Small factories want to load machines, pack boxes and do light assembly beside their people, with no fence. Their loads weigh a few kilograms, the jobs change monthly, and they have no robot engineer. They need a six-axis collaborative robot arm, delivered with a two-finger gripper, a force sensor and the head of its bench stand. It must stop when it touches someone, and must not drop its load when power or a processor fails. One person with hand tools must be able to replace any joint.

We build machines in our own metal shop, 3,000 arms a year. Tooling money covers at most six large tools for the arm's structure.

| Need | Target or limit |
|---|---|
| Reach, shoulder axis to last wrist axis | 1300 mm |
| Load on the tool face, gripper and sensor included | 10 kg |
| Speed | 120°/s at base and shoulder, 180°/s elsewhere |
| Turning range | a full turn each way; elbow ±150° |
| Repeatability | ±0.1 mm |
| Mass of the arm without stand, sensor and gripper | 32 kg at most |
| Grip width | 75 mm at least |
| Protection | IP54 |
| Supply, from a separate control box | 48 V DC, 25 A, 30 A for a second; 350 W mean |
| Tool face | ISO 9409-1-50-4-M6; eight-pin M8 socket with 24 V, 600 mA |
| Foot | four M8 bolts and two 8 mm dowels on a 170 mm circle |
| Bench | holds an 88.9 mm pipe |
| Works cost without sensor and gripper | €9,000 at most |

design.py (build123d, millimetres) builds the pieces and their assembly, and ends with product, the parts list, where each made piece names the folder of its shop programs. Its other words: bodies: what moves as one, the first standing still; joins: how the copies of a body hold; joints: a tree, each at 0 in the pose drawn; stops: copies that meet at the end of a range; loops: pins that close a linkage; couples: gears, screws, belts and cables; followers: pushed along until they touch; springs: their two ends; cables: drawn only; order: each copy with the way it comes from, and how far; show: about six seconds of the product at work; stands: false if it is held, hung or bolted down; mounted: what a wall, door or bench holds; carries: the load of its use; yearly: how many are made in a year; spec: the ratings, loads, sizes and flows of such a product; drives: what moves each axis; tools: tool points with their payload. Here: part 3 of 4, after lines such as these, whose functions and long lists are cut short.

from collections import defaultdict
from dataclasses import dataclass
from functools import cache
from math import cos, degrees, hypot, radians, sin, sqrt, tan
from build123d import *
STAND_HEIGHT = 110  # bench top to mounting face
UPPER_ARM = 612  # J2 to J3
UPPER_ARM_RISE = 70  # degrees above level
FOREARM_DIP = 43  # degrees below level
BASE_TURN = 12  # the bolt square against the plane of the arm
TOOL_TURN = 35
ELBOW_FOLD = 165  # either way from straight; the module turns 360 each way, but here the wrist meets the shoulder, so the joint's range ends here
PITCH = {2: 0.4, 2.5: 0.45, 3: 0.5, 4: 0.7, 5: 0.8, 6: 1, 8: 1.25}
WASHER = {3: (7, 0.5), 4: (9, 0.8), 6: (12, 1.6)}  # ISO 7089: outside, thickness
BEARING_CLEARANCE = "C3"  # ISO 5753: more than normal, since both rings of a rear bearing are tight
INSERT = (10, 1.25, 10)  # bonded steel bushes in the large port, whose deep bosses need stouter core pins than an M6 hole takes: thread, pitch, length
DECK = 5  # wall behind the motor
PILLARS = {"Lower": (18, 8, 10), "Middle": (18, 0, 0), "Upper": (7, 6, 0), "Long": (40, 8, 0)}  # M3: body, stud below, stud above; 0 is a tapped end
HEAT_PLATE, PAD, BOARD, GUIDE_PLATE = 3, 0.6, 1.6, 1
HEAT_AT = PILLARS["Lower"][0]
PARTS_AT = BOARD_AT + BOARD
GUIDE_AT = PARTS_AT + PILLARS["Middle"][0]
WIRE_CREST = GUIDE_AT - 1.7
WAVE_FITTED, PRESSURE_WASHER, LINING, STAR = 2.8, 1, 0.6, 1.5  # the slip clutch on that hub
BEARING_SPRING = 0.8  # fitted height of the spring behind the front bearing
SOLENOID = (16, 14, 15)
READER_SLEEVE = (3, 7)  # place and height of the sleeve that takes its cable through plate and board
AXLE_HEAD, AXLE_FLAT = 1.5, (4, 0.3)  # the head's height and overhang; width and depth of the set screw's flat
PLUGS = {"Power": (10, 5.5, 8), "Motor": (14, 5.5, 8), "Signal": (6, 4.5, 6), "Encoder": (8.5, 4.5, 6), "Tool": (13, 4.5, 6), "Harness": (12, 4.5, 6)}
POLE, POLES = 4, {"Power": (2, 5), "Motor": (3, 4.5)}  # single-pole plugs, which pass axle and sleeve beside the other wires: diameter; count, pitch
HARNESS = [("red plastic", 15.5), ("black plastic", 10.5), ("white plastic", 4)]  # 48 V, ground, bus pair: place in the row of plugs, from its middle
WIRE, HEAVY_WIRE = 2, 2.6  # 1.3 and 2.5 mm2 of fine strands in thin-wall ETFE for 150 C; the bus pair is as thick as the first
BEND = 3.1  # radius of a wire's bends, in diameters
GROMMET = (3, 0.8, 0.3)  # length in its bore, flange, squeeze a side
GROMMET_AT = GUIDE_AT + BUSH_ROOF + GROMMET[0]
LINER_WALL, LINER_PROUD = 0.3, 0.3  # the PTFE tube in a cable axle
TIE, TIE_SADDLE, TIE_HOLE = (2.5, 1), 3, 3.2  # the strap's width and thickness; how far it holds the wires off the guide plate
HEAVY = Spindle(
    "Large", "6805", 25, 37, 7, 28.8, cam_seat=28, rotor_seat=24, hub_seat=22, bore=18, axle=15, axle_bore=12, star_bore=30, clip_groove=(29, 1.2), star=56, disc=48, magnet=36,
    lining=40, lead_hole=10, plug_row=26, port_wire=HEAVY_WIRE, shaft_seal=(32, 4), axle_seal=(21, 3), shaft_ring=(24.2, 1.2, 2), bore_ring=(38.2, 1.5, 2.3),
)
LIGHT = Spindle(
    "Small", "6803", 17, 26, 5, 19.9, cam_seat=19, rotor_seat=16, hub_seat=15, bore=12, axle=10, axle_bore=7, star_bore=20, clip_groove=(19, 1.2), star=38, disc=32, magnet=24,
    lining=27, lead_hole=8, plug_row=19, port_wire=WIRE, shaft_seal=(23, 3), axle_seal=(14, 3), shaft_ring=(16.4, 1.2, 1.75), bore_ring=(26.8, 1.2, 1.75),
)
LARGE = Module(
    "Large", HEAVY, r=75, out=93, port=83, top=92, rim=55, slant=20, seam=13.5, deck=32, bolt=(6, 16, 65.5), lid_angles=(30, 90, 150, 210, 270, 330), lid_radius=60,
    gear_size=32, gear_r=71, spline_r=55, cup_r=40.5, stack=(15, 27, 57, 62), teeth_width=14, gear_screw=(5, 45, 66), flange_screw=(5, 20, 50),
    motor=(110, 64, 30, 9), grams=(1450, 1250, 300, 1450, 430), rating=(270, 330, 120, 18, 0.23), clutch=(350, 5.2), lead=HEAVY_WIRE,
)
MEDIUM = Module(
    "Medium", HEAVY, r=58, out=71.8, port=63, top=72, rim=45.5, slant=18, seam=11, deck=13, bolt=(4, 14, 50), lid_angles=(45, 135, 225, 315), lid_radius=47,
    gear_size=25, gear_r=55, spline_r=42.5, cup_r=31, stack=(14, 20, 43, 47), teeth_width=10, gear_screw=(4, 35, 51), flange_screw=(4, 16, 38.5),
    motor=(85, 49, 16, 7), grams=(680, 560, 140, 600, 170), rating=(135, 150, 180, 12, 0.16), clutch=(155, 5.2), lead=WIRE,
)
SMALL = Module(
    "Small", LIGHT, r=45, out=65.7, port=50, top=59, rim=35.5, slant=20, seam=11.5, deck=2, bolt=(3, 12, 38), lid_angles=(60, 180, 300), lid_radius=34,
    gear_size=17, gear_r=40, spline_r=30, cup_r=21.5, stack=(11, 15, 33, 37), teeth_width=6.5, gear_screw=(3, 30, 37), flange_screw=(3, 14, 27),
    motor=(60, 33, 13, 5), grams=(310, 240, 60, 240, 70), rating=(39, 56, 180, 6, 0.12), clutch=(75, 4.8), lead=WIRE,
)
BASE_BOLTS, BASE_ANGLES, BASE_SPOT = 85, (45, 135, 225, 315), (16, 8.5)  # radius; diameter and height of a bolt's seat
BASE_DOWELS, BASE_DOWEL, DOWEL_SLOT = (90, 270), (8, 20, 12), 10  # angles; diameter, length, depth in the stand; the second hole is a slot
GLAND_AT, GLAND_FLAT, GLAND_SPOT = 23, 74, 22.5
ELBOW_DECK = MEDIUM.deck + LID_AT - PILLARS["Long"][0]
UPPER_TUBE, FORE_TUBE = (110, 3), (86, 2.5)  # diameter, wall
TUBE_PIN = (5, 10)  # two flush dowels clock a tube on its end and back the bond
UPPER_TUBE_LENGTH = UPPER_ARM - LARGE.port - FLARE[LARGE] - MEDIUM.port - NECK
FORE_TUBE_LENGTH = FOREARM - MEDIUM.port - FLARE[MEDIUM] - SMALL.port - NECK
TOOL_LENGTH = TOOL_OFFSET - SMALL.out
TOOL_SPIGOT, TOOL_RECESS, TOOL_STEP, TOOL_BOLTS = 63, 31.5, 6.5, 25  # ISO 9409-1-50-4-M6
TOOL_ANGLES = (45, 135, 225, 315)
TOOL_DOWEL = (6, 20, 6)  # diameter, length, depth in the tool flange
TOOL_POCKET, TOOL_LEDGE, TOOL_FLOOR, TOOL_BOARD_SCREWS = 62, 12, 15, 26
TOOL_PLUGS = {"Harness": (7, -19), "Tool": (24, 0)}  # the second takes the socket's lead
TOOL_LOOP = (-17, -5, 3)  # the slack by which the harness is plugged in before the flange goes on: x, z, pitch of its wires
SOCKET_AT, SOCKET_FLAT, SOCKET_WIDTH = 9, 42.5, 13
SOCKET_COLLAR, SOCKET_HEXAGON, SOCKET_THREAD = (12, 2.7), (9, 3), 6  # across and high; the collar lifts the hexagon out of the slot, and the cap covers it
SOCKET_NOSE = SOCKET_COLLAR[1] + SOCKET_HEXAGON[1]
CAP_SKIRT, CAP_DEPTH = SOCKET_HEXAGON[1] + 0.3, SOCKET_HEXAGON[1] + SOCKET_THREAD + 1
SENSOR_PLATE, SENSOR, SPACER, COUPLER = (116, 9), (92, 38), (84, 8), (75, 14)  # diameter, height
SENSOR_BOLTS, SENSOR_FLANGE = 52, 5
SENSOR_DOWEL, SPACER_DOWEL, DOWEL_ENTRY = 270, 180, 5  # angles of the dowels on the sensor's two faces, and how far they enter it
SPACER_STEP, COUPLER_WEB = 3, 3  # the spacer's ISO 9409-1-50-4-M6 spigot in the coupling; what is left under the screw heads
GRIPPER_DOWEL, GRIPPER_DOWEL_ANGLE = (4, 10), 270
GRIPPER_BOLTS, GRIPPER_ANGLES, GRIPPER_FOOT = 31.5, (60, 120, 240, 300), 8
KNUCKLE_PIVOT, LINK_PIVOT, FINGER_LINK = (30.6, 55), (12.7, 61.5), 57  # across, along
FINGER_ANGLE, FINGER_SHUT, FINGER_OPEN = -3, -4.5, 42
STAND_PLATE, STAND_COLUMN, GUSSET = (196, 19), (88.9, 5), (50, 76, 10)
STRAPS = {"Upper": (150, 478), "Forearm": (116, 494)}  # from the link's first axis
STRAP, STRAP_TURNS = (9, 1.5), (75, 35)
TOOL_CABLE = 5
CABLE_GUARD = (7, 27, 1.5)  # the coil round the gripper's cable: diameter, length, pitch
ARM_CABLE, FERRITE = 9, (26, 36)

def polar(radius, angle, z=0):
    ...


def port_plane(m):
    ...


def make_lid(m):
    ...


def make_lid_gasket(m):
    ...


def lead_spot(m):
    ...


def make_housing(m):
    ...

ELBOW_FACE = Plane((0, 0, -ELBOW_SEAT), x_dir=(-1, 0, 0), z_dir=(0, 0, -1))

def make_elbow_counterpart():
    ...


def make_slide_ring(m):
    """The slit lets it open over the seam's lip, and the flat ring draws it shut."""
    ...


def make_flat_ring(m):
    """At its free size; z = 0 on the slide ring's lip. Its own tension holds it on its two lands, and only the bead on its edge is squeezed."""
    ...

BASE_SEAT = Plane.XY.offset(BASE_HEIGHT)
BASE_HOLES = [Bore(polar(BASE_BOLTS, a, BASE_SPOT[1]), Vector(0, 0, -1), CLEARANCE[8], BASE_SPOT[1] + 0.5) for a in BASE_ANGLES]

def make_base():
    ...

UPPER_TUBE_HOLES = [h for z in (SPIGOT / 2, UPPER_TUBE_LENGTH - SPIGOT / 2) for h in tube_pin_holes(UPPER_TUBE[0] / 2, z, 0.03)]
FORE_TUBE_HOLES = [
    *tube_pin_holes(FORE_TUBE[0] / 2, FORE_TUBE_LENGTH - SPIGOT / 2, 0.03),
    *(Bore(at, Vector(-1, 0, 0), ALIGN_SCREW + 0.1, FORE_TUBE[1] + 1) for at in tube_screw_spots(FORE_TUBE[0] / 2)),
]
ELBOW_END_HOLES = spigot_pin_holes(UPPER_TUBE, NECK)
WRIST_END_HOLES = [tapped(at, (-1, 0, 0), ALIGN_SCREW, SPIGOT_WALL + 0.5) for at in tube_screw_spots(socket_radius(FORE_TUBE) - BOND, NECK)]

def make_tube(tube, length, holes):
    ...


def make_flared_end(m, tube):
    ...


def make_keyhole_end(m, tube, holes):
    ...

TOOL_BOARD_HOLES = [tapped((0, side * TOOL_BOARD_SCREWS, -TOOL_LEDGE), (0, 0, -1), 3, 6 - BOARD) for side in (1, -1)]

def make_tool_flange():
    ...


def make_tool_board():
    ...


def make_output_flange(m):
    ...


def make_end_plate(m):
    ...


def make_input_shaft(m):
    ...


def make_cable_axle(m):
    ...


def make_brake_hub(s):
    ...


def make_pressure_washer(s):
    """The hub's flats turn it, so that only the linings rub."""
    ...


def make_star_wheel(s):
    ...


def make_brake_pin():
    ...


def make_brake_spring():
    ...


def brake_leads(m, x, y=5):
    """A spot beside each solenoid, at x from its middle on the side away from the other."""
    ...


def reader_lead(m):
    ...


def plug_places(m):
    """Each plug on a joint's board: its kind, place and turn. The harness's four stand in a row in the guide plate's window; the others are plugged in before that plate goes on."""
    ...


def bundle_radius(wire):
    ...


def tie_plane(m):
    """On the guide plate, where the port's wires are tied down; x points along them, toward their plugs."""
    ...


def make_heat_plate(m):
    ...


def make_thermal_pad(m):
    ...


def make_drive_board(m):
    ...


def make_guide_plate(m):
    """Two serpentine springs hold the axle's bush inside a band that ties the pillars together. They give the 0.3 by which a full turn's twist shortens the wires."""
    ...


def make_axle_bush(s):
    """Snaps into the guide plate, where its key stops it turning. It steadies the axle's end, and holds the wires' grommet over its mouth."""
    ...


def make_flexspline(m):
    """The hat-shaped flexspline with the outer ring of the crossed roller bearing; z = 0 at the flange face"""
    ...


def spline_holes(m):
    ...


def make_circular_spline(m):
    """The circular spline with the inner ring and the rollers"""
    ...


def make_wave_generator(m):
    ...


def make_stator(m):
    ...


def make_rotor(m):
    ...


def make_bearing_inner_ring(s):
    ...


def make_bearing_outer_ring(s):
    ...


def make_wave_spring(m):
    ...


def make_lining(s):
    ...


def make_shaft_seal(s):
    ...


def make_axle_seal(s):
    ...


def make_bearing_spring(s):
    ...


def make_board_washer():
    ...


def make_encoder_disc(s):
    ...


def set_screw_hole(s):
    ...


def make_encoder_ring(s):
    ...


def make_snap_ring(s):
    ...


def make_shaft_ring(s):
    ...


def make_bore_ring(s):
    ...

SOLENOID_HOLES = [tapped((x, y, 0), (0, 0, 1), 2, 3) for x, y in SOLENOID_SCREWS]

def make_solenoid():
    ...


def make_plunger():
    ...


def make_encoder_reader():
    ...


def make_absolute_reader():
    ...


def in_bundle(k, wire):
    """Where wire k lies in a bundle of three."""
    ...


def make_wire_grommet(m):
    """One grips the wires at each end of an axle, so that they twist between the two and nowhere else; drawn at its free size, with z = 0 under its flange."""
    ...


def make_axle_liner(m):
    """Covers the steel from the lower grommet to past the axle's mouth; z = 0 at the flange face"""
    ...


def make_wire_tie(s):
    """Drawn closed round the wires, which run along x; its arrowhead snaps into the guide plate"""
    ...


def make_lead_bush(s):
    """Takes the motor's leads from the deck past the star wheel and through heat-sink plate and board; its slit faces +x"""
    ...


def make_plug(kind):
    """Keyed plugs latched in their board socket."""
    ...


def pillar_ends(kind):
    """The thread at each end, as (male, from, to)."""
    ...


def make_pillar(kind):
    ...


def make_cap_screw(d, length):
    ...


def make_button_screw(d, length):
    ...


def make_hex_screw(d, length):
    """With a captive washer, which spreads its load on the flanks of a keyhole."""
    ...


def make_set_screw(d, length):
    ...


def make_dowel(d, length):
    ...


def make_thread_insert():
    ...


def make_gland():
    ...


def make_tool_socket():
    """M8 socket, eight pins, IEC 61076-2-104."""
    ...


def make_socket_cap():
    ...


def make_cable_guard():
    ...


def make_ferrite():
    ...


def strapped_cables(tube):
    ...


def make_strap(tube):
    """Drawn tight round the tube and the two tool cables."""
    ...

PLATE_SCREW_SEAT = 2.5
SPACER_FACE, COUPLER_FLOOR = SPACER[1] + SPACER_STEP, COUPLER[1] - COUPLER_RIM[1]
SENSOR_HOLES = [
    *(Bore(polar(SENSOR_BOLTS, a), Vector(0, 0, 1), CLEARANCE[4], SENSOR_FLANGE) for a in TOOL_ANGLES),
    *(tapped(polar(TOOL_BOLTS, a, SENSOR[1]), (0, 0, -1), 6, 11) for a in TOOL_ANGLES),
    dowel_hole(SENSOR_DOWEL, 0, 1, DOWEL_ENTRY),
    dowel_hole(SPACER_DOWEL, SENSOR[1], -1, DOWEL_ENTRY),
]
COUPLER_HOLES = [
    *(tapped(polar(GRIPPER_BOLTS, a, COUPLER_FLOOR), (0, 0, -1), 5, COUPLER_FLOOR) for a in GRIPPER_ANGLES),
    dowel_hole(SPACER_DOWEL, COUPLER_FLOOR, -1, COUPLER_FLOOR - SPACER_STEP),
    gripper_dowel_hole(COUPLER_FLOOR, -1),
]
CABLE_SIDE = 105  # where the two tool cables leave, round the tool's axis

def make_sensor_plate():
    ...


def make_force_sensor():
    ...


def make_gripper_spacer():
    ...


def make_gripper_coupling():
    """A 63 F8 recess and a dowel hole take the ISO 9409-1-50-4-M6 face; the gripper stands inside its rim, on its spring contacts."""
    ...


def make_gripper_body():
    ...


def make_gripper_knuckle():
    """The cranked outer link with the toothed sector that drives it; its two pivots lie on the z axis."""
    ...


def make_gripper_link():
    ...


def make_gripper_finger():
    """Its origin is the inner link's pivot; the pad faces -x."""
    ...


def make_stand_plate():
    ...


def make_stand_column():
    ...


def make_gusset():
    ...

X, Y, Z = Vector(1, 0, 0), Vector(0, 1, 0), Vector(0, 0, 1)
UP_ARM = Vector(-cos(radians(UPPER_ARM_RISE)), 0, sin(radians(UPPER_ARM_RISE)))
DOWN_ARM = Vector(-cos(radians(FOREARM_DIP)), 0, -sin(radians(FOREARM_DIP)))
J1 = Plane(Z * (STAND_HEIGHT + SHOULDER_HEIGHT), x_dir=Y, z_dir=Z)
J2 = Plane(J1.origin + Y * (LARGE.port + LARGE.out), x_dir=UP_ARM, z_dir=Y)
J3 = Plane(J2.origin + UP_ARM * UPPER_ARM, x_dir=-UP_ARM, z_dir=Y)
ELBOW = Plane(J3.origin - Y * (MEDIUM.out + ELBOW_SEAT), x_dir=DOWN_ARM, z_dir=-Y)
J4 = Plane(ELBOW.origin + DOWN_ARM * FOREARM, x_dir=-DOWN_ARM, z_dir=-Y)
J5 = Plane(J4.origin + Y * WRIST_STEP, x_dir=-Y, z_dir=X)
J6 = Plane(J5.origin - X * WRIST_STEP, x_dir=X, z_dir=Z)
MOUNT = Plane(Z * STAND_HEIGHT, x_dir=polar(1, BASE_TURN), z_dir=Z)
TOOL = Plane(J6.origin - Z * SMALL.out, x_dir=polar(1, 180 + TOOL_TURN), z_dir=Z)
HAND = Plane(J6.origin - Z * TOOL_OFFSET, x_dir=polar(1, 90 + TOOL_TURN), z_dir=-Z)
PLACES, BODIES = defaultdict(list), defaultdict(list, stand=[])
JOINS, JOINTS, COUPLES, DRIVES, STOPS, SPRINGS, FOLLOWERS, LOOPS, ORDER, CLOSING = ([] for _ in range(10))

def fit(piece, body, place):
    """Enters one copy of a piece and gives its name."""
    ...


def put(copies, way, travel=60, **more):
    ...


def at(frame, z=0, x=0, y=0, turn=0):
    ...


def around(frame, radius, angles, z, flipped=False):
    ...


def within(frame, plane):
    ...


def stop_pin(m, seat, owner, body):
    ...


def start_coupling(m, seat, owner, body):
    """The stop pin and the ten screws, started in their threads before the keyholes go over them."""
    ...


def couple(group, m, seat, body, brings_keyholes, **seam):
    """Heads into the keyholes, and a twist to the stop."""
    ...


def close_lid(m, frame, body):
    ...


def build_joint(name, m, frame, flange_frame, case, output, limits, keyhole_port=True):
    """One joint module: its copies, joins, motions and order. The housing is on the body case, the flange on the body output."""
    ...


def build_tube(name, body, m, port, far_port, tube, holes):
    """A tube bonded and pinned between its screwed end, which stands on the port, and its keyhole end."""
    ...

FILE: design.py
def build_stand():
    column, plate = fit("Stand column", "stand", at(MOUNT, -STAND_HEIGHT)), fit("Stand plate", "stand", at(MOUNT, -STAND_PLATE[1]))
    gussets = [fit("Gusset", "stand", place * Pos(0, -GUSSET[2] / 2) * Rot(X=-90)) for place in around(MOUNT, STAND_COLUMN[0] / 2, range(-BASE_TURN, 340, 90), -STAND_PLATE[1])]
    JOINS.extend([[plate, column, "weld"], *([gusset, other, "weld"] for gusset in gussets for other in (column, plate))])
    base, gland = fit("Base", "stand", MOUNT), fit("Cable gland", "stand", at(MOUNT, GLAND_AT, GLAND_FLAT) * Rot(Y=90))
    bolts = [fit("Base bolt", "stand", MOUNT.location * Pos(h.at)) for h in BASE_HOLES]
    dowels = [fit("Base dowel", "stand", place) for place in around(MOUNT, BASE_BOLTS, BASE_DOWELS, -BASE_DOWEL[2])]
    JOINS.extend([dowel, plate, "press"] for dowel in dowels)
    ORDER.extend([{"put": [column]}, put(gussets, Z, 100), put(plate, Z), put(dowels, Z), put(base, Z), put(gland, MOUNT.x_dir), put(bolts, Z)])
    ORDER.extend(start_coupling(LARGE, SEATS["base"], base, "stand"))


def build_elbow_counterpart():
    shell = fit("Elbow counterpart", "forearm", ELBOW)
    pillars = [fit("Long pillar", "forearm", place) for place in around(ELBOW, MEDIUM.lid_radius, MEDIUM.lid_angles, ELBOW_DECK)]
    steps = [{"put": [shell]}, put(pillars, ELBOW.z_dir), stop_pin(MEDIUM, SEATS["forearm"], shell, "forearm"), *start_coupling(MEDIUM, SEATS["elbow"], shell, "forearm")]
    ORDER.append({"group": "counterpart", "steps": steps})
    close_lid(MEDIUM, ELBOW, "forearm")


def build_tool_flange():
    flange, board, top = fit("Tool flange", "tool", TOOL), fit("Tool board", "tool", at(TOOL, -TOOL_LEDGE)), BOARD - TOOL_LEDGE
    plugs = [fit(f"{kind} plug", "tool", at(TOOL, top, x, y, 90)) for kind, (x, y) in TOOL_PLUGS.items()]
    screws = [fit("Board screw", "tool", at(TOOL, top, h.at.X, h.at.Y)) for h in TOOL_BOARD_HOLES]
    socket, cap = (fit(piece, "tool", at(TOOL, -SOCKET_AT, SOCKET_FLAT + out) * Rot(Y=90)) for piece, out in (("Tool socket", 0), ("Socket cap", SOCKET_COLLAR[1])))
    JOINS.extend([plug, board, "solder"] for plug in plugs)
    steps = [{"put": [flange]}, put(socket, TOOL.x_dir), put(cap, TOOL.x_dir), put("@tool board", Z), put(screws, Z), *start_coupling(SMALL, TOOL, flange, "tool")]
    ORDER.extend([{"group": "tool board", "steps": [{"put": [board]}, put(plugs, Z)]}, {"group": "tool flange", "steps": steps}])


def build_hand():
    down = HAND.z_dir
    dowel = fit("Tool dowel", "tool", at(TOOL, TOOL_DOWEL[2] - TOOL_DOWEL[1] - TOOL_LENGTH, TOOL_BOLTS))  # through the sensor plate into the sensor
    JOINS.append([dowel, "Tool flange-1", "press"])  # m6 in the standard's H7 hole is only a tap fit; the sensor shuts it in
    ORDER.extend([put(dowel, down), put(fit("Sensor plate", "tool", HAND), down)])
    ORDER.append(put([fit("Sensor plate screw", "tool", place) for place in around(HAND, TOOL_BOLTS, TOOL_ANGLES, PLATE_SCREW_SEAT)], down))
    ORDER.append(put(fit("Force sensor", "tool", at(HAND, SENSOR_PLATE[1])), down))
    ORDER.append(put([fit("Sensor screw", "tool", place) for place in around(HAND, SENSOR_BOLTS, TOOL_ANGLES, SENSOR_PLATE[1] + SENSOR_FLANGE)], down))
    guard = fit("Cable guard", "tool", around(COUPLING, COUPLER[0] / 2 + 1, [CABLE_SIDE], COUPLER[1] / 2)[0] * Rot(Y=90))
    spacer, coupling = fit("Gripper spacer", "tool", at(COUPLING, -SPACER[1])), fit("Gripper coupling", "tool", COUPLING)
    through = fit("Tool dowel", "tool", around(COUPLING, TOOL_BOLTS, [SPACER_DOWEL], -SPACER[1] - DOWEL_ENTRY)[0])  # from the sensor through the spacer into the coupling
    index = fit("Gripper dowel", "tool", around(COUPLING, GRIPPER_BOLTS, [GRIPPER_DOWEL_ANGLE], COUPLER_FLOOR - GRIPPER_DOWEL[1] / 2)[0])
    JOINS.extend([[through, "Force sensor-1", "press"], [index, coupling, "press"]])  # tap fits likewise, shut in at both ends
    ORDER.extend(put(copies, down) for copies in (through, spacer, [coupling, guard], index))
    ORDER.append(put([fit("Spacer screw", "tool", place) for place in around(COUPLING, TOOL_BOLTS, TOOL_ANGLES, SPACER_STEP + COUPLER_WEB)], down))

    # Each finger rides on a parallelogram, and the two knuckles are geared together.
    unit, knuckles, reach = [fit("Gripper body", "tool", PALM)], [], Vector(sin(radians(FINGER_ANGLE)), 0, cos(radians(FINGER_ANGLE))) * FINGER_LINK
    for side, turn in (("left", 0), ("right", 180)):
        half = Plane(at(PALM, turn=turn))
        outer, inner = (Vector(x, 0, z) for x, z in (KNUCKLE_PIVOT, LINK_PIVOT))
        knuckle, link, finger = (f"{side} {part}" for part in ("knuckle", "link", "finger"))
        knuckles.append(fit("Gripper knuckle", knuckle, half.location * Pos(outer) * Rot(Y=FINGER_ANGLE)))
        unit += [knuckles[-1], fit("Gripper link", link, half.location * Pos(inner) * Rot(Y=FINGER_ANGLE)), fit("Gripper finger", finger, half.location * Pos(inner + reach))]
        for parent, child, pivot in (("tool", knuckle, outer), ("tool", link, inner), (knuckle, finger, outer + reach)):
            JOINTS.append({"name": child, "type": "hinge", "on": parent, "moves": child, "at": half.from_local_coords(pivot), "axis": half.y_dir})
        LOOPS.append({"between": [finger, link], "at": half.from_local_coords(inner + reach), "axis": half.y_dir})
    JOINTS[-6].update(name="grip", range=[FINGER_SHUT - FINGER_ANGLE, FINGER_OPEN - FINGER_ANGLE])
    COUPLES.append({"follows": "right knuckle", "drive": "grip", "ratio": 1, "between": knuckles[::-1], "unit": True})
    DRIVES.append({"joint": "grip", "by": [unit[0], knuckles[0]], "rated": 10, "peak": 25, "speed": 80, "brake": True})
    ORDER.extend([put(unit, down, 30), put([fit("Gripper screw", "tool", place) for place in around(PALM, GRIPPER_BOLTS, GRIPPER_ANGLES, GRIPPER_FOOT)], down, 90)])


def full_turns(angle):
    """Plus and minus 360 degrees about the joint's zero, from a pose at that angle."""
    return [-360 - angle, 360 - angle]


SEATS = {
    "base": within(MOUNT, BASE_SEAT),
    "shoulder": within(J1, port_plane(LARGE)),
    "upper arm": within(J2, port_plane(LARGE)),
    "upper arm end": within(J3, port_plane(MEDIUM)),
    "elbow": within(ELBOW, ELBOW_FACE),
    "forearm": within(ELBOW, port_plane(MEDIUM)),
    "forearm end": within(J4, port_plane(SMALL)),
    "wrist 1": within(J5, port_plane(SMALL)),
    "wrist 2": within(J6, port_plane(SMALL)),
}
COUPLING = HAND.offset(SENSOR_PLATE[1] + SENSOR[1] + SPACER[1])
PALM = COUPLING.offset(COUPLER[1])
ELBOW_BEND = UPPER_ARM_RISE + FOREARM_DIP
STRAP_PLANES = [
    *(Plane(ELBOW.origin + DOWN_ARM * along, x_dir=(-Y).rotate(Axis((0, 0, 0), DOWN_ARM), turn), z_dir=-DOWN_ARM) for along, turn in zip(STRAPS["Forearm"][::-1], STRAP_TURNS)),
    *(Plane(J2.origin + UP_ARM * along, x_dir=Y.cross(UP_ARM), z_dir=-UP_ARM) for along in STRAPS["Upper"][::-1]),
]

build_stand()
build_joint("base", LARGE, J1, SEATS["base"], "shoulder link", "stand", full_turns(-BASE_TURN))
couple("base module", LARGE, SEATS["base"], "stand", True, sunk=0)
build_joint("shoulder", LARGE, J2, SEATS["shoulder"], "upper arm", "shoulder link", full_turns(UPPER_ARM_RISE), keyhole_port=False)
couple("shoulder module", LARGE, SEATS["shoulder"], "shoulder link", True)
build_tube("Upper", "upper arm", LARGE, SEATS["upper arm"], SEATS["upper arm end"], UPPER_TUBE, UPPER_TUBE_HOLES)
build_joint("elbow", MEDIUM, J3, SEATS["elbow"], "upper arm", "forearm", [ELBOW_BEND - ELBOW_FOLD, ELBOW_BEND + ELBOW_FOLD])
couple("elbow module", MEDIUM, SEATS["upper arm end"], "upper arm", False)
build_elbow_counterpart()
couple("counterpart", MEDIUM, SEATS["elbow"], "forearm", False)
build_tube("Forearm", "forearm", MEDIUM, SEATS["forearm"], SEATS["forearm end"], FORE_TUBE, FORE_TUBE_HOLES)
build_joint("wrist 1", SMALL, J4, SEATS["wrist 1"], "forearm", "wrist 1 link", full_turns(-90 - FOREARM_DIP))
couple("wrist 1 module", SMALL, SEATS["forearm end"], "forearm", False)
build_joint("wrist 2", SMALL, J5, SEATS["wrist 2"], "wrist 1 link", "wrist 2 link", full_turns(90))
couple("wrist 2 module", SMALL, SEATS["wrist 1"], "wrist 1 link", False)
build_joint("wrist 3", SMALL, J6, TOOL, "wrist 2 link", "tool", full_turns(TOOL_TURN))
couple("wrist 3 module", SMALL, SEATS["wrist 2"], "wrist 2 link", False)
build_tool_flange()
couple("tool flange", SMALL, TOOL, "tool", False, sunk=0)
ORDER.extend(CLOSING)
build_hand()
for plane, (link, body) in zip(STRAP_PLANES, [("Forearm", "forearm")] * 2 + [("Upper", "upper arm")] * 2):
    JOINS.append([fit(f"{link} strap", body, plane), f"{link} tube-1", "tie"])
    ORDER.append({"put": JOINS[-1][:1], "in_place": "tied"})
ARM_CABLE_WAY = [Vector(GLAND_FLAT - 6, 0, GLAND_AT), Vector(260, 0, GLAND_AT), Vector(135, 0, 8 - STAND_HEIGHT)]
FERRITE_AT = within(MOUNT, Plane((ARM_CABLE_WAY[1] + ARM_CABLE_WAY[2]) / 2, z_dir=ARM_CABLE_WAY[2] - ARM_CABLE_WAY[1]))
ORDER.append(put(fit("Ferrite bead", "stand", FERRITE_AT), -FERRITE_AT.z_dir))


# ================================================================ Wiring
def cable(d, finish, corners, radius=None):
    """A cable along straight runs between its corners, (body, point), with an arc at each."""
    points = [p for _, p in corners]
    ways = [(b - a).normalized() for a, b in zip(points, points[1:])]
    through = [[*corners[0], ways[0]]]
    for (body, p), before, after in zip(corners[1:], ways, ways[1:]):
        lead = (radius or BEND * d) * tan(radians(before.get_angle(after)) / 2)
        through += [[body, p - before * lead, before], [body, p + after * lead, after]] if lead > 0.5 else [[body, p, after]]
    return {"d": d, "finish": finish, "through": through + [[*corners[-1], ways[-1]]]}


def on(body, frame, *points):
    return [(body, frame.from_local_coords(p)) for p in points]


def harness_plug(m, k, side):
    """The top of the plug for wire k of the harness: on side -1 the axle's, on side 1 the port's."""
    return Vector(side * HARNESS[k][1], -m.spindle.plug_row, m.deck + PARTS_AT + PLUGS["Signal" if k == 2 else "Power"][2])


def down_axle(k, m, frame, flange, case, output):
    """From a board's plug over the guide plate, through the grommet there and down the axle, to just short of the grommet in its head."""
    (x, y, _), plug, grip = in_bundle(k, m.lead), harness_plug(m, k, -1), m.deck + GROMMET_AT
    crest = grip + GROMMET[1] + BEND * m.lead
    return on(case, frame, plug, (plug.X, plug.Y, crest), (x, y, crest), (x, y, grip - 2 * GROMMET[0])) + on(output, flange, (x, y, 2 * GROMMET[0] - AXLE_HEAD))


def up_port(k, m, frame, case):
    """From the middle of a port, up its channel, through the tie on the guide plate, and down to the board's plug."""
    wire, tie, plug = m.spindle.port_wire, tie_plane(m), harness_plug(m, k, 1)
    x, y, _ = in_bundle(k, wire)
    crest = m.deck + GUIDE_AT + GUIDE_PLATE + TIE_SADDLE + bundle_radius(wire)
    ahead, aside = (Vector(x, -y).dot(way) for way in (tie.x_dir, tie.y_dir))
    climb = (m.port - 2, -y, x), (m.riser + x, -y, x), (m.riser + x, -y, crest - ahead)
    return on(case, frame, *climb, tie.from_local_coords((1.5 * TIE[0], aside, crest - ahead)), (plug.X, plug.Y, crest + (k - 1) * 1.5 * wire), plug)


def joint_leads(m, frame, case):
    """The three phases, each solenoid's two leads and the motor encoder's cable."""
    plugs, lead, reader, deck = plug_places(m), lead_spot(m), reader_lead(m), frame.offset(m.deck)
    _, x, y, _ = plugs["motor"]
    for k, colour in enumerate(("orange", "brown", "blue")):
        rise, pole = lead.X + (m.lead + 0.1) * (k - 1), x + POLES["Motor"][1] * (k - 1)
        corners = (rise, lead.Y, -DECK - 1), (rise, lead.Y, WIRE_CREST), (pole, y, WIRE_CREST), (pole, y, PARTS_AT + PLUGS["Motor"][2])
        yield cable(m.lead, f"{colour} plastic", on(case, deck, *corners))
    for k in (-1, 1):
        for near, far in zip(brake_leads(m, SOLENOID[0] / 2, 5 + k), brake_leads(m, SOLENOID[0] / 2 + 6, 5 + k)):
            yield cable(1, "yellow plastic", on(case, deck, near + Z * (PARTS_AT + 11), far + Z * (PARTS_AT + 11), far + Z * (PARTS_AT + PLUGS["Signal"][2])))
    _, x, y, _ = plugs["encoder"]
    yield cable(1.6, "grey plastic", on(case, deck, (reader.X, reader.Y, HEAT_AT + READER_SLEEVE[1]), (reader.X, reader.Y, PARTS_AT + 13), (x, y, PARTS_AT + 13), (x, y, PARTS_AT + PLUGS["Encoder"][2])))

def harness(k):
    """One wire of the harness in its seven lengths, from the gland to the tool board."""
    thick, thin = in_bundle(k, HEAVY_WIRE), in_bundle(k, WIRE)
    gland = on("stand", MOUNT, (GLAND_FLAT - 6, thick.Y, GLAND_AT + thick.X), (thick.X, thick.Y, GLAND_AT + thick.X))
    elbow = on("forearm", ELBOW, (-thin.X, thin.Y, thin.X), (MEDIUM.port, thin.Y, thin.X))
    (x, y), (far, high, pitch), low = TOOL_PLUGS["Harness"], TOOL_LOOP, -AXLE_HEAD - GROMMET[1] - BEND * WIRE
    apart = pitch * (1, -1, 0)[k]
    tool = on("tool", TOOL, (thin.X, thin.Y, low), (far - apart, apart, low), (far - apart, y - apart, high), (x - PLUGS["Harness"][1] / 2, y - apart, low + 1))
    to_elbow = [
        gland + down_axle(k, LARGE, J1, SEATS["base"], "shoulder link", "stand")[::-1],
        down_axle(k, LARGE, J2, SEATS["shoulder"], "upper arm", "shoulder link") + up_port(k, LARGE, J1, "shoulder link"),
        up_port(k, LARGE, J2, "upper arm")[::-1] + on("upper arm", J2, (UPPER_ARM / 2, 0, 2 * HEAVY_WIRE * (k - 1))) + up_port(k, MEDIUM, J3, "upper arm"),
    ]
    beyond = [
        down_axle(k, MEDIUM, J3, SEATS["elbow"], "upper arm", "forearm") + elbow + up_port(k, SMALL, J4, "forearm"),
        down_axle(k, SMALL, J4, SEATS["wrist 1"], "forearm", "wrist 1 link") + up_port(k, SMALL, J5, "wrist 1 link"),
        down_axle(k, SMALL, J5, SEATS["wrist 2"], "wrist 1 link", "wrist 2 link") + up_port(k, SMALL, J6, "wrist 2 link"),
        down_axle(k, SMALL, J6, TOOL, "wrist 2 link", "tool") + tool,
    ]
    return [cable(d, HARNESS[k][0], corners) for d, lengths in ((WIRE if k == 2 else HEAVY_WIRE, to_elbow), (WIRE, beyond)) for corners in lengths]


def tool_cable(k):
    """The sensor's or the gripper's own cable: a loop round the wrist, under the four straps, and down behind the base."""
    out = HAND.from_local_coords(polar(1, CABLE_SIDE)) - HAND.origin
    start = (HAND.offset(SENSOR_PLATE[1] + 21).origin + out * (SENSOR[0] / 2 + 25), COUPLING.offset(COUPLER[1] / 2).origin + out * (COUPLER[0] / 2 + 1 + CABLE_GUARD[1]))[k]
    held = [plane.from_local_coords(strapped_cables(tube)[k]) for plane, tube in zip(STRAP_PLANES, (FORE_TUBE, FORE_TUBE, UPPER_TUBE, UPPER_TUBE))]
    under, apart = Y.cross(-DOWN_ARM), 7 * k

    def sagging(t):
        turn = radians(STRAP_TURNS[0] + t * (STRAP_TURNS[1] - STRAP_TURNS[0]) - (55, 100)[k] * sin(radians(180 * t)) ** 2)
        return STRAP_PLANES[0].origin * (1 - t) + STRAP_PLANES[1].origin * t - (Y * cos(turn) + under * sin(turn)) * (FORE_TUBE[0] / 2 + TOOL_CABLE)

    through = [
        *[["tool", start - out * CABLE_GUARD[1], out]] * k,
        ["tool", start, out],
        ["forearm", J4.origin + Vector(105 + apart, 110, -70 - apart), Vector(0.8, 0, 0.6)],
        ["forearm", J4.origin + Vector(110 + apart, 95, 25), Vector(-0.6, -0.1, 0.8)],
        ["forearm", J4.origin - DOWN_ARM * (42 - apart) - under * 56 + Y * 22, -Y],
        *(["forearm", held[0] + DOWN_ARM * along, -DOWN_ARM] for along in (6, -6)),
        *(["forearm", sagging(t), (sagging(t + 0.01) - sagging(t)).normalized()] for t in (0.17, 0.33, 0.5, 0.67, 0.83)),
        *(["forearm", held[1] + DOWN_ARM * along, -DOWN_ARM] for along in (6, -6)),
        ["forearm", ELBOW.origin + DOWN_ARM * 76 - under * (49 - apart) - Y * (43 + apart), (-DOWN_ARM - under * 0.6 + Y * 0.3).normalized()],
        ["forearm", ELBOW.origin + DOWN_ARM * (40 - apart) - under * 66 + Y * 5, (Y - DOWN_ARM * 0.5).normalized()],
        ["upper arm", J3.origin + Vector(22, -72, 63), Vector(0.7, 0.65, -0.3)],
        ["upper arm", J3.origin + Y.cross(UP_ARM) * 67 - UP_ARM * 40 + Y * (apart - 8), -UP_ARM],
        *(["upper arm", held[strap] + UP_ARM * along, -UP_ARM] for strap in (2, 3) for along in (6, -6)),
        ["upper arm", J2.origin + UP_ARM * 85 + Y.cross(UP_ARM) * 84 + Y * (apart - 3), -UP_ARM],
        ["stand", Vector(88, 150 + apart, STAND_HEIGHT + 60), Vector(-0.1, -0.3, -0.95)],
        ["stand", Vector(75, 95 + apart, TOOL_CABLE), -Z],
    ]
    return {"d": TOOL_CABLE, "finish": "black rubber", "through": through}


MODULES = [(LARGE, J1, "shoulder link"), (LARGE, J2, "upper arm"), (MEDIUM, J3, "upper arm"), (SMALL, J4, "forearm"), (SMALL, J5, "wrist 1 link"), (SMALL, J6, "wrist 2 link")]
CABLES = [
    cable(ARM_CABLE, "light grey rubber", on("stand", MOUNT, *ARM_CABLE_WAY)),
    *(length for k in range(len(HARNESS)) for length in harness(k)),
    *(lead for module in MODULES for lead in joint_leads(*module)),
    cable(2.5, "grey plastic", on("tool", TOOL, (TOOL_PLUGS["Tool"][0] + PLUGS["Tool"][1] / 2, 0, 1 - SOCKET_AT), (SOCKET_FLAT - SOCKET_THREAD, 0, 1 - SOCKET_AT))),
    tool_cable(0),
    tool_cable(1),
]


# ================================================================ The list of pieces
GREY, BLUE, BRIGHT, STAND_PAINT = "#6e706d paint", "#9cc8e0 plastic", "aluminium", "#c4c4bc paint"
BAR = "aluminium 6061-T6"


def made(name, material, finish, **more):
    return {name: {"folder": name.lower().replace(" ", "_"), "material": material, "finish": finish, **more}}


def bought(name, what, material=None, finish=None, grams=None, **more):
    given = {"bought": what, "material": material, "finish": finish, "grams": grams, **more}
    return {name: {word: value for word, value in given.items() if value is not None}}


def thread(male, d, start, end, pitch=None):
    return {"male": male, "d": d, "pitch": pitch or PITCH[d], "from": start, "to": end}


def threads(holes):
    return [thread(False, h.d, h.at, h.at + h.along * h.tapped) for h in holes if h.tapped]


def module_pieces(m):
    size = m.name
    gear = f"strain wave reducer size {m.gear_size}, 100:1, mean torque at least {m.rating[0]} N m, hat type, with crossed roller bearing, lip seal and a seal in each mounting face"
    motor = f"frameless servo motor {m.motor[0]} mm, 48 V, {m.rating[4]} N m/A, {m.rating[3]} A rms at peak"
    d, length, _ = m.bolt
    return {
        **made(f"{size} housing", "aluminium A380", GREY),
        **made(f"{size} lid", "PP", BLUE),
        **made(f"{size} lid gasket", "foam", "black rubber"),
        **made(f"{size} slide ring", "PTFE", "#e4e4e4 plastic", flexible=True),
        **made(f"{size} flat ring", "rubber NBR", "black rubber"),
        **made(f"{size} output flange", BAR, BRIGHT),
        **made(f"{size} end plate", BAR, BRIGHT),
        **made(f"{size} input shaft", "alloy steel 42CrMo4", "steel"),
        **made(f"{size} cable axle", "steel C45", "blackened steel"),
        **made(f"{size} heat plate", "aluminium 5052-H32", BRIGHT),
        **made(f"{size} thermal pad", "silicone", "grey rubber"),
        **made(f"{size} drive board", "FR4", "#1c2a3a plastic"),
        **made(f"{size} guide plate", "stainless steel 304", "stainless steel"),
        **bought(f"{size} flexspline", gear, "steel", "steel", m.grams[0]),
        **bought(f"{size} circular spline", gear, "steel", "blackened steel", m.grams[1], threads=threads(spline_holes(m))),
        **bought(f"{size} wave generator", gear, "steel", "steel", m.grams[2]),
        **bought(f"{size} stator", motor, "steel", "copper", m.grams[3]),
        **bought(f"{size} rotor", motor, "steel", "steel", m.grams[4]),
        **bought(f"{size} coupling screw", f"hexagon screw M{d} x {length}, class 8.8, with captive washer", "steel", "zinc steel", threads=[thread(True, d, (0, 0, 0), (0, 0, WASHER[d][1] - length))]),
        **bought(f"{size} wave spring", f"nested wave spring for a {m.spindle.star_bore} mm shaft, {m.clutch[0]} N at {WAVE_FITTED}, free length {m.clutch[1]}", "spring steel", "steel"),
        **bought(f"{size} wire grommet", f"slit three-hole cable grommet for a {m.spindle.axle_bore} mm bore and {m.lead} mm wires", "silicone", "black rubber"),
        **bought(f"{size} axle liner", f"thin-wall PTFE sleeving {m.spindle.axle_bore} x {LINER_WALL}, cut to length", "PTFE", "black plastic", flexible=True),
        **bought(f"{size} gear screw", "ISO4762 M{}x{}".format(*m.gear_screw)),
        **bought(f"{size} flange screw", "ISO4762 M{}x{}".format(*m.flange_screw)),
    }


def spindle_pieces(s):
    size, bearing = s.name, f"BEARING {s.bearing} {BEARING_CLEARANCE}"
    return {
        **made(f"{size} brake hub", "steel C45", "blackened steel"),
        **made(f"{size} star wheel", "spring steel", "blackened steel"),
        **made(f"{size} pressure washer", "spring steel", "blackened steel"),
        **made(f"{size} axle bush", "acetal (POM)", "black plastic", flexible=True),
        **bought(f"{size} friction washer", f"dry friction washer {s.lining} x {s.star_bore} x {LINING} for torque limiters, friction 0.35", "phenolic laminate", "#6b4a2b plastic"),
        **bought(f"{size} shaft seal", "radial shaft lip seal G {} x {} x {}".format(s.journal, *s.shaft_seal), "rubber NBR", "green rubber"),
        **bought(f"{size} axle seal", "radial shaft lip seal G {} x {} x {}".format(s.axle, *s.axle_seal), "rubber NBR", "green rubber"),
        **bought(f"{size} shaft ring", f"lugless circlip SW {s.journal} for shafts", "spring steel", "blackened steel", flexible=True),
        **bought(f"{size} bore ring", f"lugless circlip SB {s.bearing_outside} for bores", "spring steel", "blackened steel", flexible=True),
        **bought(f"{size} lead bush", f"slit snap grommet with a long sleeve, for a {s.lead_hole} mm hole", "PA6", "black plastic", flexible=True),
        **bought(f"{size} bearing inner ring", bearing, "steel", "steel"),
        **bought(f"{size} bearing outer ring", bearing, "steel", "steel"),
        **bought(f"{size} bearing spring", f"wave spring washer for a {s.bearing_outside} mm bearing, 30 N at {BEARING_SPRING}, free height 2", "spring steel", "steel", flexible=True),
        **bought(f"{size} snap ring", f"lugless circlip {s.star_bore} x {s.clip_groove[1]} for shafts", "spring steel", "blackened steel", flexible=True),
        **bought(f"{size} encoder disc", f"incremental code disc {s.disc} mm", "aluminium", "chrome", s.disc / 6),
        **bought(f"{size} encoder ring", f"absolute encoder magnet ring {s.magnet} mm on its hub", "aluminium", "dark grey plastic", s.magnet / 3, threads=threads([set_screw_hole(s)])),
        **bought(f"{size} wire tie", f"push-mount cable tie {TIE[0]} x 100 for a {TIE_HOLE} mm hole, heat stabilised", "PA6", "black plastic", flexible=True),
    }


def pillar_piece(kind):
    length, ends = PILLARS[kind][0], [thread(male, 3, (0, 0, start), (0, 0, end)) for male, start, end in pillar_ends(kind)]
    form = "-".join("male" if end["male"] else "female" for end in ends)
    return bought(f"{kind} pillar", f"hexagon spacer M3 x {length}, {form}", "steel", "zinc steel", threads=ends)


GRIPPER = "two-finger gripper 85 mm, 24 V, with motor and self-locking gearbox"
GRIPPER_COUPLING = "gripper coupling ISO 9409-1-50-4-M6 with cable guard"
BRAKE_MAGNET = "open-frame push solenoid 6 V 2 W, 18 ohm, class F, 1 N at 2.5 mm and 3 N closed at 0.33 A"
PIECES = {
    **made("Stand column", "mild steel S235", STAND_PAINT),
    **made("Stand plate", "mild steel S235", STAND_PAINT),
    **made("Gusset", "mild steel S235", STAND_PAINT),
    **made("Base", BAR, BRIGHT),
    **module_pieces(LARGE),
    **module_pieces(MEDIUM),
    **module_pieces(SMALL),
    **spindle_pieces(HEAVY),
    **spindle_pieces(LIGHT),
    **made("Brake pin", "case-hardening steel 16MnCr5", "steel"),
    **made("Brake spring", "spring steel", "steel"),
    **made("Upper flared end", BAR, BRIGHT),
    **made("Upper tube", "aluminium 6063-T6", BRIGHT),
    **made("Upper keyhole end", BAR, BRIGHT),
    **made("Elbow counterpart", "aluminium A380", GREY),
    **made("Forearm flared end", BAR, BRIGHT),
    **made("Forearm tube", "aluminium 6063-T6", BRIGHT),
    **made("Forearm keyhole end", BAR, BRIGHT),
    **made("Tool flange", BAR, BRIGHT),
    **made("Tool board", "FR4", "#1c2a3a plastic"),
    **made("Sensor plate", BAR, BRIGHT),
    **made("Gripper spacer", BAR, BRIGHT),
    **{name: piece for kind in PILLARS for name, piece in pillar_piece(kind).items()},
    **bought("Solenoid", BRAKE_MAGNET, "steel", "zinc steel", 16, threads=threads(SOLENOID_HOLES)),
    **bought("Solenoid plunger", BRAKE_MAGNET, "steel", "steel", 3),
    **bought("Motor encoder head", "reflective incremental encoder head 3.3 V", "PBT-GF30", "black plastic", 2),
    **bought("Output encoder head", "magnetic absolute encoder head 3.3 V, board mounted", "PBT-GF30", "black plastic", 2),
    **bought("Power plug", "two keyed single-pole plugs in one board socket, 60 V 30 A", "PA6", "dark grey plastic", 2),
    **bought("Motor plug", "three keyed single-pole plugs in one board socket, 60 V 30 A", "PA6", "green plastic", 3),
    **bought("Signal plug", "latching 2-pole plug with board socket, 2 A", "PA6", "white plastic", 0.5),
    **bought("Encoder plug", "latching 5-pole plug with board socket, 1 A", "PA6", "white plastic", 0.5),
    **bought("Tool plug", "two keyed, latching 4-pole plugs in one board socket, 1 A", "PA6", "white plastic", 1),
    **bought("Harness plug", "two single-pole plugs and a bus plug, keyed and latching, in one side-entry board socket, 60 V 5 A", "PA6", "white plastic", 1),
    **bought("Tool socket", "M8 panel connector, 8 pins, with sealing ring", "brass", "chrome", 8, threads=[thread(True, 8, Z * z, Z * (z + way * SOCKET_THREAD), 1) for z, way in ((0, -1), (SOCKET_NOSE, 1))]),
    **bought("Socket cap", "M8 screw cap", "aluminium", BRIGHT, 2, threads=[thread(False, 8, Z * CAP_SKIRT, Z * CAP_DEPTH, 1)]),
    **bought("Cable gland", "GLAND M16"),
    **bought("Board washer", "ISO7089 M3"),
    **bought("Set screw", "ISO4026 M2x4"),
    **bought("Stop pin", "ISO2338 3x8"),
    **bought("Tool dowel", "ISO2338 {}x{}".format(*TOOL_DOWEL)),
    **bought("Gripper dowel", "ISO2338 {}x{}".format(*GRIPPER_DOWEL)),
    **bought("Thread insert", "keyless thread insert M6 in M10 x 1.25, 10 long, precoated with adhesive", "steel", "steel", threads=[thread(male, d, (0, 0, INSERT[2]), (0, 0, 0), pitch) for male, d, pitch in ((True, *INSERT[:2]), (False, 6, 1))]),
    **bought("Tube pin", "ISO2338 {}x{}".format(*TUBE_PIN)),
    **bought("Base dowel", "ISO2338 {}x{}".format(*BASE_DOWEL)),
    **bought("Base bolt", "ISO4762 M8x25", finish="zinc steel"),
    **bought("Upper tube screw", "ISO4762 M6x25", finish="zinc steel"),
    **bought("Forearm tube screw", "ISO4762 M4x20", finish="zinc steel"),
    **bought("Seam screw", "ISO7380 M2.5x6", finish="zinc steel"),
    **bought("Lid screw", "ISO7380 M3x6", finish="zinc steel"),
    **bought("Board screw", "ISO7380 M3x6"),
    **bought("Plate screw", "ISO4762 M2x6"),
    **bought("Sensor plate screw", "ISO4762 M6x10"),
    **bought("Sensor screw", "ISO4762 M4x12"),
    **bought("Spacer screw", "ISO4762 M6x25"),
    **bought("Gripper screw", "ISO4762 M5x16"),
    **bought("Force sensor", "six-axis force and torque sensor 24 V", "aluminium", "black paint", 420, threads=threads(SENSOR_HOLES)),
    **bought("Gripper coupling", GRIPPER_COUPLING, "aluminium", "black paint", 126, threads=threads(COUPLER_HOLES)),
    **bought("Cable guard", GRIPPER_COUPLING, "steel", "stainless steel", 4),
    **bought("Ferrite bead", f"ferrite bead in a plastic case for a {ARM_CABLE} mm cable", "PA6", "white plastic", 50),
    **bought("Gripper body", GRIPPER, "aluminium", "black paint", 560),
    **bought("Gripper knuckle", GRIPPER, "aluminium", "black paint", 45),
    **bought("Gripper link", GRIPPER, "aluminium", "black paint", 30),
    **bought("Gripper finger", GRIPPER, "aluminium", "#2c2c2e paint", 35),
    **bought("Upper strap", "hook-and-loop cable strap 9 x 400", "fabric", "#8a5a22 plastic", 4, flexible=True),
    **bought("Forearm strap", "hook-and-loop cable strap 9 x 330", "fabric", "#8a5a22 plastic", 3, flexible=True),
}


def copies(name, piece):
    return [place * piece for place in PLACES[name]]


if __name__ == "__main__":
    assembly = Compound(children=[
        *copies("Stand column", make_stand_column()),  # Stand column
        *copies("Stand plate", make_stand_plate()),  # Stand plate
        *copies("Gusset", make_gusset()),  # Gusset
        *copies("Base", make_base()),  # Base
        *copies("Large housing", make_housing(LARGE)),  # Large housing
        *copies("Large lid", make_lid(LARGE)),  # Large lid
        *copies("Large lid gasket", make_lid_gasket(LARGE)),  # Large lid gasket
        *copies("Large slide ring", make_slide_ring(LARGE)),  # Large slide ring
        *copies("Large flat ring", make_flat_ring(LARGE)),  # Large flat ring
        *copies("Large output flange", make_output_flange(LARGE)),  # Large output flange
        *copies("Large end plate", make_end_plate(LARGE)),  # Large end plate
        *copies("Large input shaft", make_input_shaft(LARGE)),  # Large input shaft
        *copies("Large cable axle", make_cable_axle(LARGE)),  # Large cable axle
        *copies("Large heat plate", make_heat_plate(LARGE)),  # Large heat plate
        *copies("Large thermal pad", make_thermal_pad(LARGE)),  # Large thermal pad
        *copies("Large drive board", make_drive_board(LARGE)),  # Large drive board
        *copies("Large guide plate", make_guide_plate(LARGE)),  # Large guide plate
        *copies("Large axle liner", make_axle_liner(LARGE)),  # Large axle liner
        *copies("Large wire grommet", make_wire_grommet(LARGE)),  # Large wire grommet
        *copies("Large flexspline", make_flexspline(LARGE)),  # Large flexspline
        *copies("Large circular spline", make_circular_spline(LARGE)),  # Large circular spline
        *copies("Large wave generator", make_wave_generator(LARGE)),  # Large wave generator
        *copies("Large stator", make_stator(LARGE)),  # Large stator
        *copies("Large rotor", make_rotor(LARGE)),  # Large rotor
        *copies("Large wave spring", make_wave_spring(LARGE)),  # Large wave spring
        *copies("Large coupling screw", make_hex_screw(*LARGE.bolt[:2])),  # Large coupling screw
        *copies("Large gear screw", make_cap_screw(*LARGE.gear_screw[:2])),  # Large gear screw
        *copies("Large flange screw", make_cap_screw(*LARGE.flange_screw[:2])),  # Large flange screw
        *copies("Medium housing", make_housing(MEDIUM)),  # Medium housing
        *copies("Medium lid", make_lid(MEDIUM)),  # Medium lid
        *copies("Medium lid gasket", make_lid_gasket(MEDIUM)),  # Medium lid gasket
        *copies("Medium slide ring", make_slide_ring(MEDIUM)),  # Medium slide ring
        *copies("Medium flat ring", make_flat_ring(MEDIUM)),  # Medium flat ring
        *copies("Medium output flange", make_output_flange(MEDIUM)),  # Medium output flange
        *copies("Medium end plate", make_end_plate(MEDIUM)),  # Medium end plate
        *copies("Medium input shaft", make_input_shaft(MEDIUM)),  # Medium input shaft
        *copies("Medium cable axle", make_cable_axle(MEDIUM)),  # Medium cable axle
        *copies("Medium heat plate", make_heat_plate(MEDIUM)),  # Medium heat plate
        *copies("Medium thermal pad", make_thermal_pad(MEDIUM)),  # Medium thermal pad
        *copies("Medium drive board", make_drive_board(MEDIUM)),  # Medium drive board
        *copies("Medium guide plate", make_guide_plate(MEDIUM)),  # Medium guide plate
        *copies("Medium axle liner", make_axle_liner(MEDIUM)),  # Medium axle liner
        *copies("Medium wire grommet", make_wire_grommet(MEDIUM)),  # Medium wire grommet
        *copies("Medium flexspline", make_flexspline(MEDIUM)),  # Medium flexspline
        *copies("Medium circular spline", make_circular_spline(MEDIUM)),  # Medium circular spline
        *copies("Medium wave generator", make_wave_generator(MEDIUM)),  # Medium wave generator
        *copies("Medium stator", make_stator(MEDIUM)),  # Medium stator
        *copies("Medium rotor", make_rotor(MEDIUM)),  # Medium rotor
        *copies("Medium wave spring", make_wave_spring(MEDIUM)),  # Medium wave spring
        *copies("Medium coupling screw", make_hex_screw(*MEDIUM.bolt[:2])),  # Medium coupling screw
        *copies("Medium gear screw", make_cap_screw(*MEDIUM.gear_screw[:2])),  # Medium gear screw
        *copies("Medium flange screw", make_cap_screw(*MEDIUM.flange_screw[:2])),  # Medium flange screw
        *copies("Small housing", make_housing(SMALL)),  # Small housing
        *copies("Small lid", make_lid(SMALL)),  # Small lid
        *copies("Small lid gasket", make_lid_gasket(SMALL)),  # Small lid gasket
        *copies("Small slide ring", make_slide_ring(SMALL)),  # Small slide ring
        *copies("Small flat ring", make_flat_ring(SMALL)),  # Small flat ring
        *copies("Small output flange", make_output_flange(SMALL)),  # Small output flange
        *copies("Small end plate", make_end_plate(SMALL)),  # Small end plate
        *copies("Small input shaft", make_input_shaft(SMALL)),  # Small input shaft
        *copies("Small cable axle", make_cable_axle(SMALL)),  # Small cable axle
        *copies("Small heat plate", make_heat_plate(SMALL)),  # Small heat plate
        *copies("Small thermal pad", make_thermal_pad(SMALL)),  # Small thermal pad
        *copies("Small drive board", make_drive_board(SMALL)),  # Small drive board
        *copies("Small guide plate", make_guide_plate(SMALL)),  # Small guide plate
        *copies("Small axle liner", make_axle_liner(SMALL)),  # Small axle liner
        *copies("Small wire grommet", make_wire_grommet(SMALL)),  # Small wire grommet
        *copies("Small flexspline", make_flexspline(SMALL)),  # Small flexspline
        *copies("Small circular spline", make_circular_spline(SMALL)),  # Small circular spline
        *copies("Small wave generator", make_wave_generator(SMALL)),  # Small wave generator
        *copies("Small stator", make_stator(SMALL)),  # Small stator
        *copies("Small rotor", make_rotor(SMALL)),  # Small rotor
        *copies("Small wave spring", make_wave_spring(SMALL)),  # Small wave spring
        *copies("Small coupling screw", make_hex_screw(*SMALL.bolt[:2])),  # Small coupling screw
        *copies("Small gear screw", make_cap_screw(*SMALL.gear_screw[:2])),  # Small gear screw
        *copies("Small flange screw", make_cap_screw(*SMALL.flange_screw[:2])),  # Small flange screw
        *copies("Large brake hub", make_brake_hub(HEAVY)),  # Large brake hub
        *copies("Large star wheel", make_star_wheel(HEAVY)),  # Large star wheel
        *copies("Large snap ring", make_snap_ring(HEAVY)),  # Large snap ring
        *copies("Large pressure washer", make_pressure_washer(HEAVY)),  # Large pressure washer
        *copies("Large friction washer", make_lining(HEAVY)),  # Large friction washer
        *copies("Large shaft seal", make_shaft_seal(HEAVY)),  # Large shaft seal
        *copies("Large axle seal", make_axle_seal(HEAVY)),  # Large axle seal
        *copies("Large shaft ring", make_shaft_ring(HEAVY)),  # Large shaft ring
        *copies("Large bore ring", make_bore_ring(HEAVY)),  # Large bore ring
        *copies("Large lead bush", make_lead_bush(HEAVY)),  # Large lead bush
        *copies("Large axle bush", make_axle_bush(HEAVY)),  # Large axle bush
        *copies("Large wire tie", make_wire_tie(HEAVY)),  # Large wire tie
        *copies("Large bearing inner ring", make_bearing_inner_ring(HEAVY)),  # Large bearing inner ring
        *copies("Large bearing outer ring", make_bearing_outer_ring(HEAVY)),  # Large bearing outer ring
        *copies("Large bearing spring", make_bearing_spring(HEAVY)),  # Large bearing spring
        *copies("Large encoder disc", make_encoder_disc(HEAVY)),  # Large encoder disc
        *copies("Large encoder ring", make_encoder_ring(HEAVY)),  # Large encoder ring
        *copies("Small brake hub", make_brake_hub(LIGHT)),  # Small brake hub
        *copies("Small star wheel", make_star_wheel(LIGHT)),  # Small star wheel
        *copies("Small snap ring", make_snap_ring(LIGHT)),  # Small snap ring
        *copies("Small pressure washer", make_pressure_washer(LIGHT)),  # Small pressure washer
        *copies("Small friction washer", make_lining(LIGHT)),  # Small friction washer
        *copies("Small shaft seal", make_shaft_seal(LIGHT)),  # Small shaft seal
        *copies("Small axle seal", make_axle_seal(LIGHT)),  # Small axle seal
        *copies("Small shaft ring", make_shaft_ring(LIGHT)),  # Small shaft ring
        *copies("Small bore ring", make_bore_ring(LIGHT)),  # Small bore ring
        *copies("Small lead bush", make_lead_bush(LIGHT)),  # Small lead bush
        *copies("Small axle bush", make_axle_bush(LIGHT)),  # Small axle bush
        *copies("Small wire tie", make_wire_tie(LIGHT)),  # Small wire tie
        *copies("Small bearing inner ring", make_bearing_inner_ring(LIGHT)),  # Small bearing inner ring
        *copies("Small bearing outer ring", make_bearing_outer_ring(LIGHT)),  # Small bearing outer ring
        *copies("Small bearing spring", make_bearing_spring(LIGHT)),  # Small bearing spring
        *copies("Small encoder disc", make_encoder_disc(LIGHT)),  # Small encoder disc
        *copies("Small encoder ring", make_encoder_ring(LIGHT)),  # Small encoder ring
        *copies("Upper flared end", make_flared_end(LARGE, UPPER_TUBE)),  # Upper flared end
        *copies("Upper keyhole end", make_keyhole_end(MEDIUM, UPPER_TUBE, ELBOW_END_HOLES)),  # Upper keyhole end
        *copies("Forearm flared end", make_flared_end(MEDIUM, FORE_TUBE)),  # Forearm flared end
        *copies("Forearm keyhole end", make_keyhole_end(SMALL, FORE_TUBE, WRIST_END_HOLES)),  # Forearm keyhole end
        *copies("Upper tube", make_tube(UPPER_TUBE, UPPER_TUBE_LENGTH, UPPER_TUBE_HOLES)),  # Upper tube
        *copies("Forearm tube", make_tube(FORE_TUBE, FORE_TUBE_LENGTH, FORE_TUBE_HOLES)),  # Forearm tube
        *copies("Board washer", make_board_washer()),  # Board washer
        *copies("Elbow counterpart", make_elbow_counterpart()),  # Elbow counterpart
        *copies("Brake pin", make_brake_pin()),  # Brake pin
        *copies("Brake spring", make_brake_spring()),  # Brake spring
        *copies("Solenoid", make_solenoid()),  # Solenoid
        *copies("Tool flange", make_tool_flange()),  # Tool flange
        *copies("Tool board", make_tool_board()),  # Tool board
        *copies("Tool socket", make_tool_socket()),  # Tool socket
        *copies("Socket cap", make_socket_cap()),  # Socket cap
        *copies("Sensor plate", make_sensor_plate()),  # Sensor plate
        *copies("Force sensor", make_force_sensor()),  # Force sensor
        *copies("Gripper spacer", make_gripper_spacer()),  # Gripper spacer
        *copies("Gripper coupling", make_gripper_coupling()),  # Gripper coupling
        *copies("Gripper body", make_gripper_body()),  # Gripper body
        *copies("Gripper knuckle", make_gripper_knuckle()),  # Gripper knuckle
        *copies("Gripper link", make_gripper_link()),  # Gripper link
        *copies("Gripper finger", make_gripper_finger()),  # Gripper finger
        *copies("Solenoid plunger", make_plunger()),  # Solenoid plunger
        *copies("Motor encoder head", make_encoder_reader()),  # Motor encoder head
        *copies("Output encoder head", make_absolute_reader()),  # Output encoder head
        *copies("Cable gland", make_gland()),  # Cable gland
        *copies("Upper strap", make_strap(UPPER_TUBE)),  # Upper strap
        *copies("Forearm strap", make_strap(FORE_TUBE)),  # Forearm strap
        *copies("Lower pillar", make_pillar("Lower")),  # Lower pillar
        *copies("Middle pillar", make_pillar("Middle")),  # Middle pillar
        *copies("Upper pillar", make_pillar("Upper")),  # Upper pillar
        *copies("Long pillar", make_pillar("Long")),  # Long pillar
        *copies("Power plug", make_plug("Power")),  # Power plug
        *copies("Motor plug", make_plug("Motor")),  # Motor plug
        *copies("Signal plug", make_plug("Signal")),  # Signal plug
        *copies("Encoder plug", make_plug("Encoder")),  # Encoder plug
        *copies("Tool plug", make_plug("Tool")),  # Tool plug
        *copies("Harness plug", make_plug("Harness")),  # Harness plug
        *copies("Set screw", make_set_screw(2, 4)),  # Set screw
        *copies("Stop pin", make_dowel(3, 8)),  # Stop pin
        *copies("Tool dowel", make_dowel(*TOOL_DOWEL[:2])),  # Tool dowel
        *copies("Gripper dowel", make_dowel(*GRIPPER_DOWEL)),  # Gripper dowel
        *copies("Thread insert", make_thread_insert()),  # Thread insert
        *copies("Tube pin", make_dowel(*TUBE_PIN)),  # Tube pin
        *copies("Base dowel", make_dowel(*BASE_DOWEL[:2])),  # Base dowel
        *copies("Cable guard", make_cable_guard()),  # Cable guard
        *copies("Ferrite bead", make_ferrite()),  # Ferrite bead
        *copies("Base bolt", make_cap_screw(8, 25)),  # Base bolt
        *copies("Upper tube screw", make_cap_screw(6, 25)),  # Upper tube screw
        *copies("Forearm tube screw", make_cap_screw(4, 20)),  # Forearm tube screw
        *copies("Seam screw", make_button_screw(2.5, 6)),  # Seam screw
        *copies("Lid screw", make_button_screw(3, 6)),  # Lid screw
        *copies("Board screw", make_button_screw(3, 6)),  # Board screw
        *copies("Plate screw", make_cap_screw(2, 6)),  # Plate screw
        *copies("Sensor plate screw", make_cap_screw(6, 10)),  # Sensor plate screw
        *copies("Sensor screw", make_cap_screw(4, 12)),  # Sensor screw
        *copies("Spacer screw", make_cap_screw(6, 25)),  # Spacer screw
        *copies("Gripper screw", make_cap_screw(5, 16)),  # Gripper screw
    ])

product = {
    "name": "Six-axis collaborative robot arm, 10 kg, 1300 mm",
    "yearly": 3000,
    "pieces": PIECES,
    "bodies": BODIES,
    "joins": JOINS,
    "joints": JOINTS,
    "stops": STOPS,
    "loops": LOOPS,
    "couples": COUPLES,
    "springs": SPRINGS,
    "followers": FOLLOWERS,
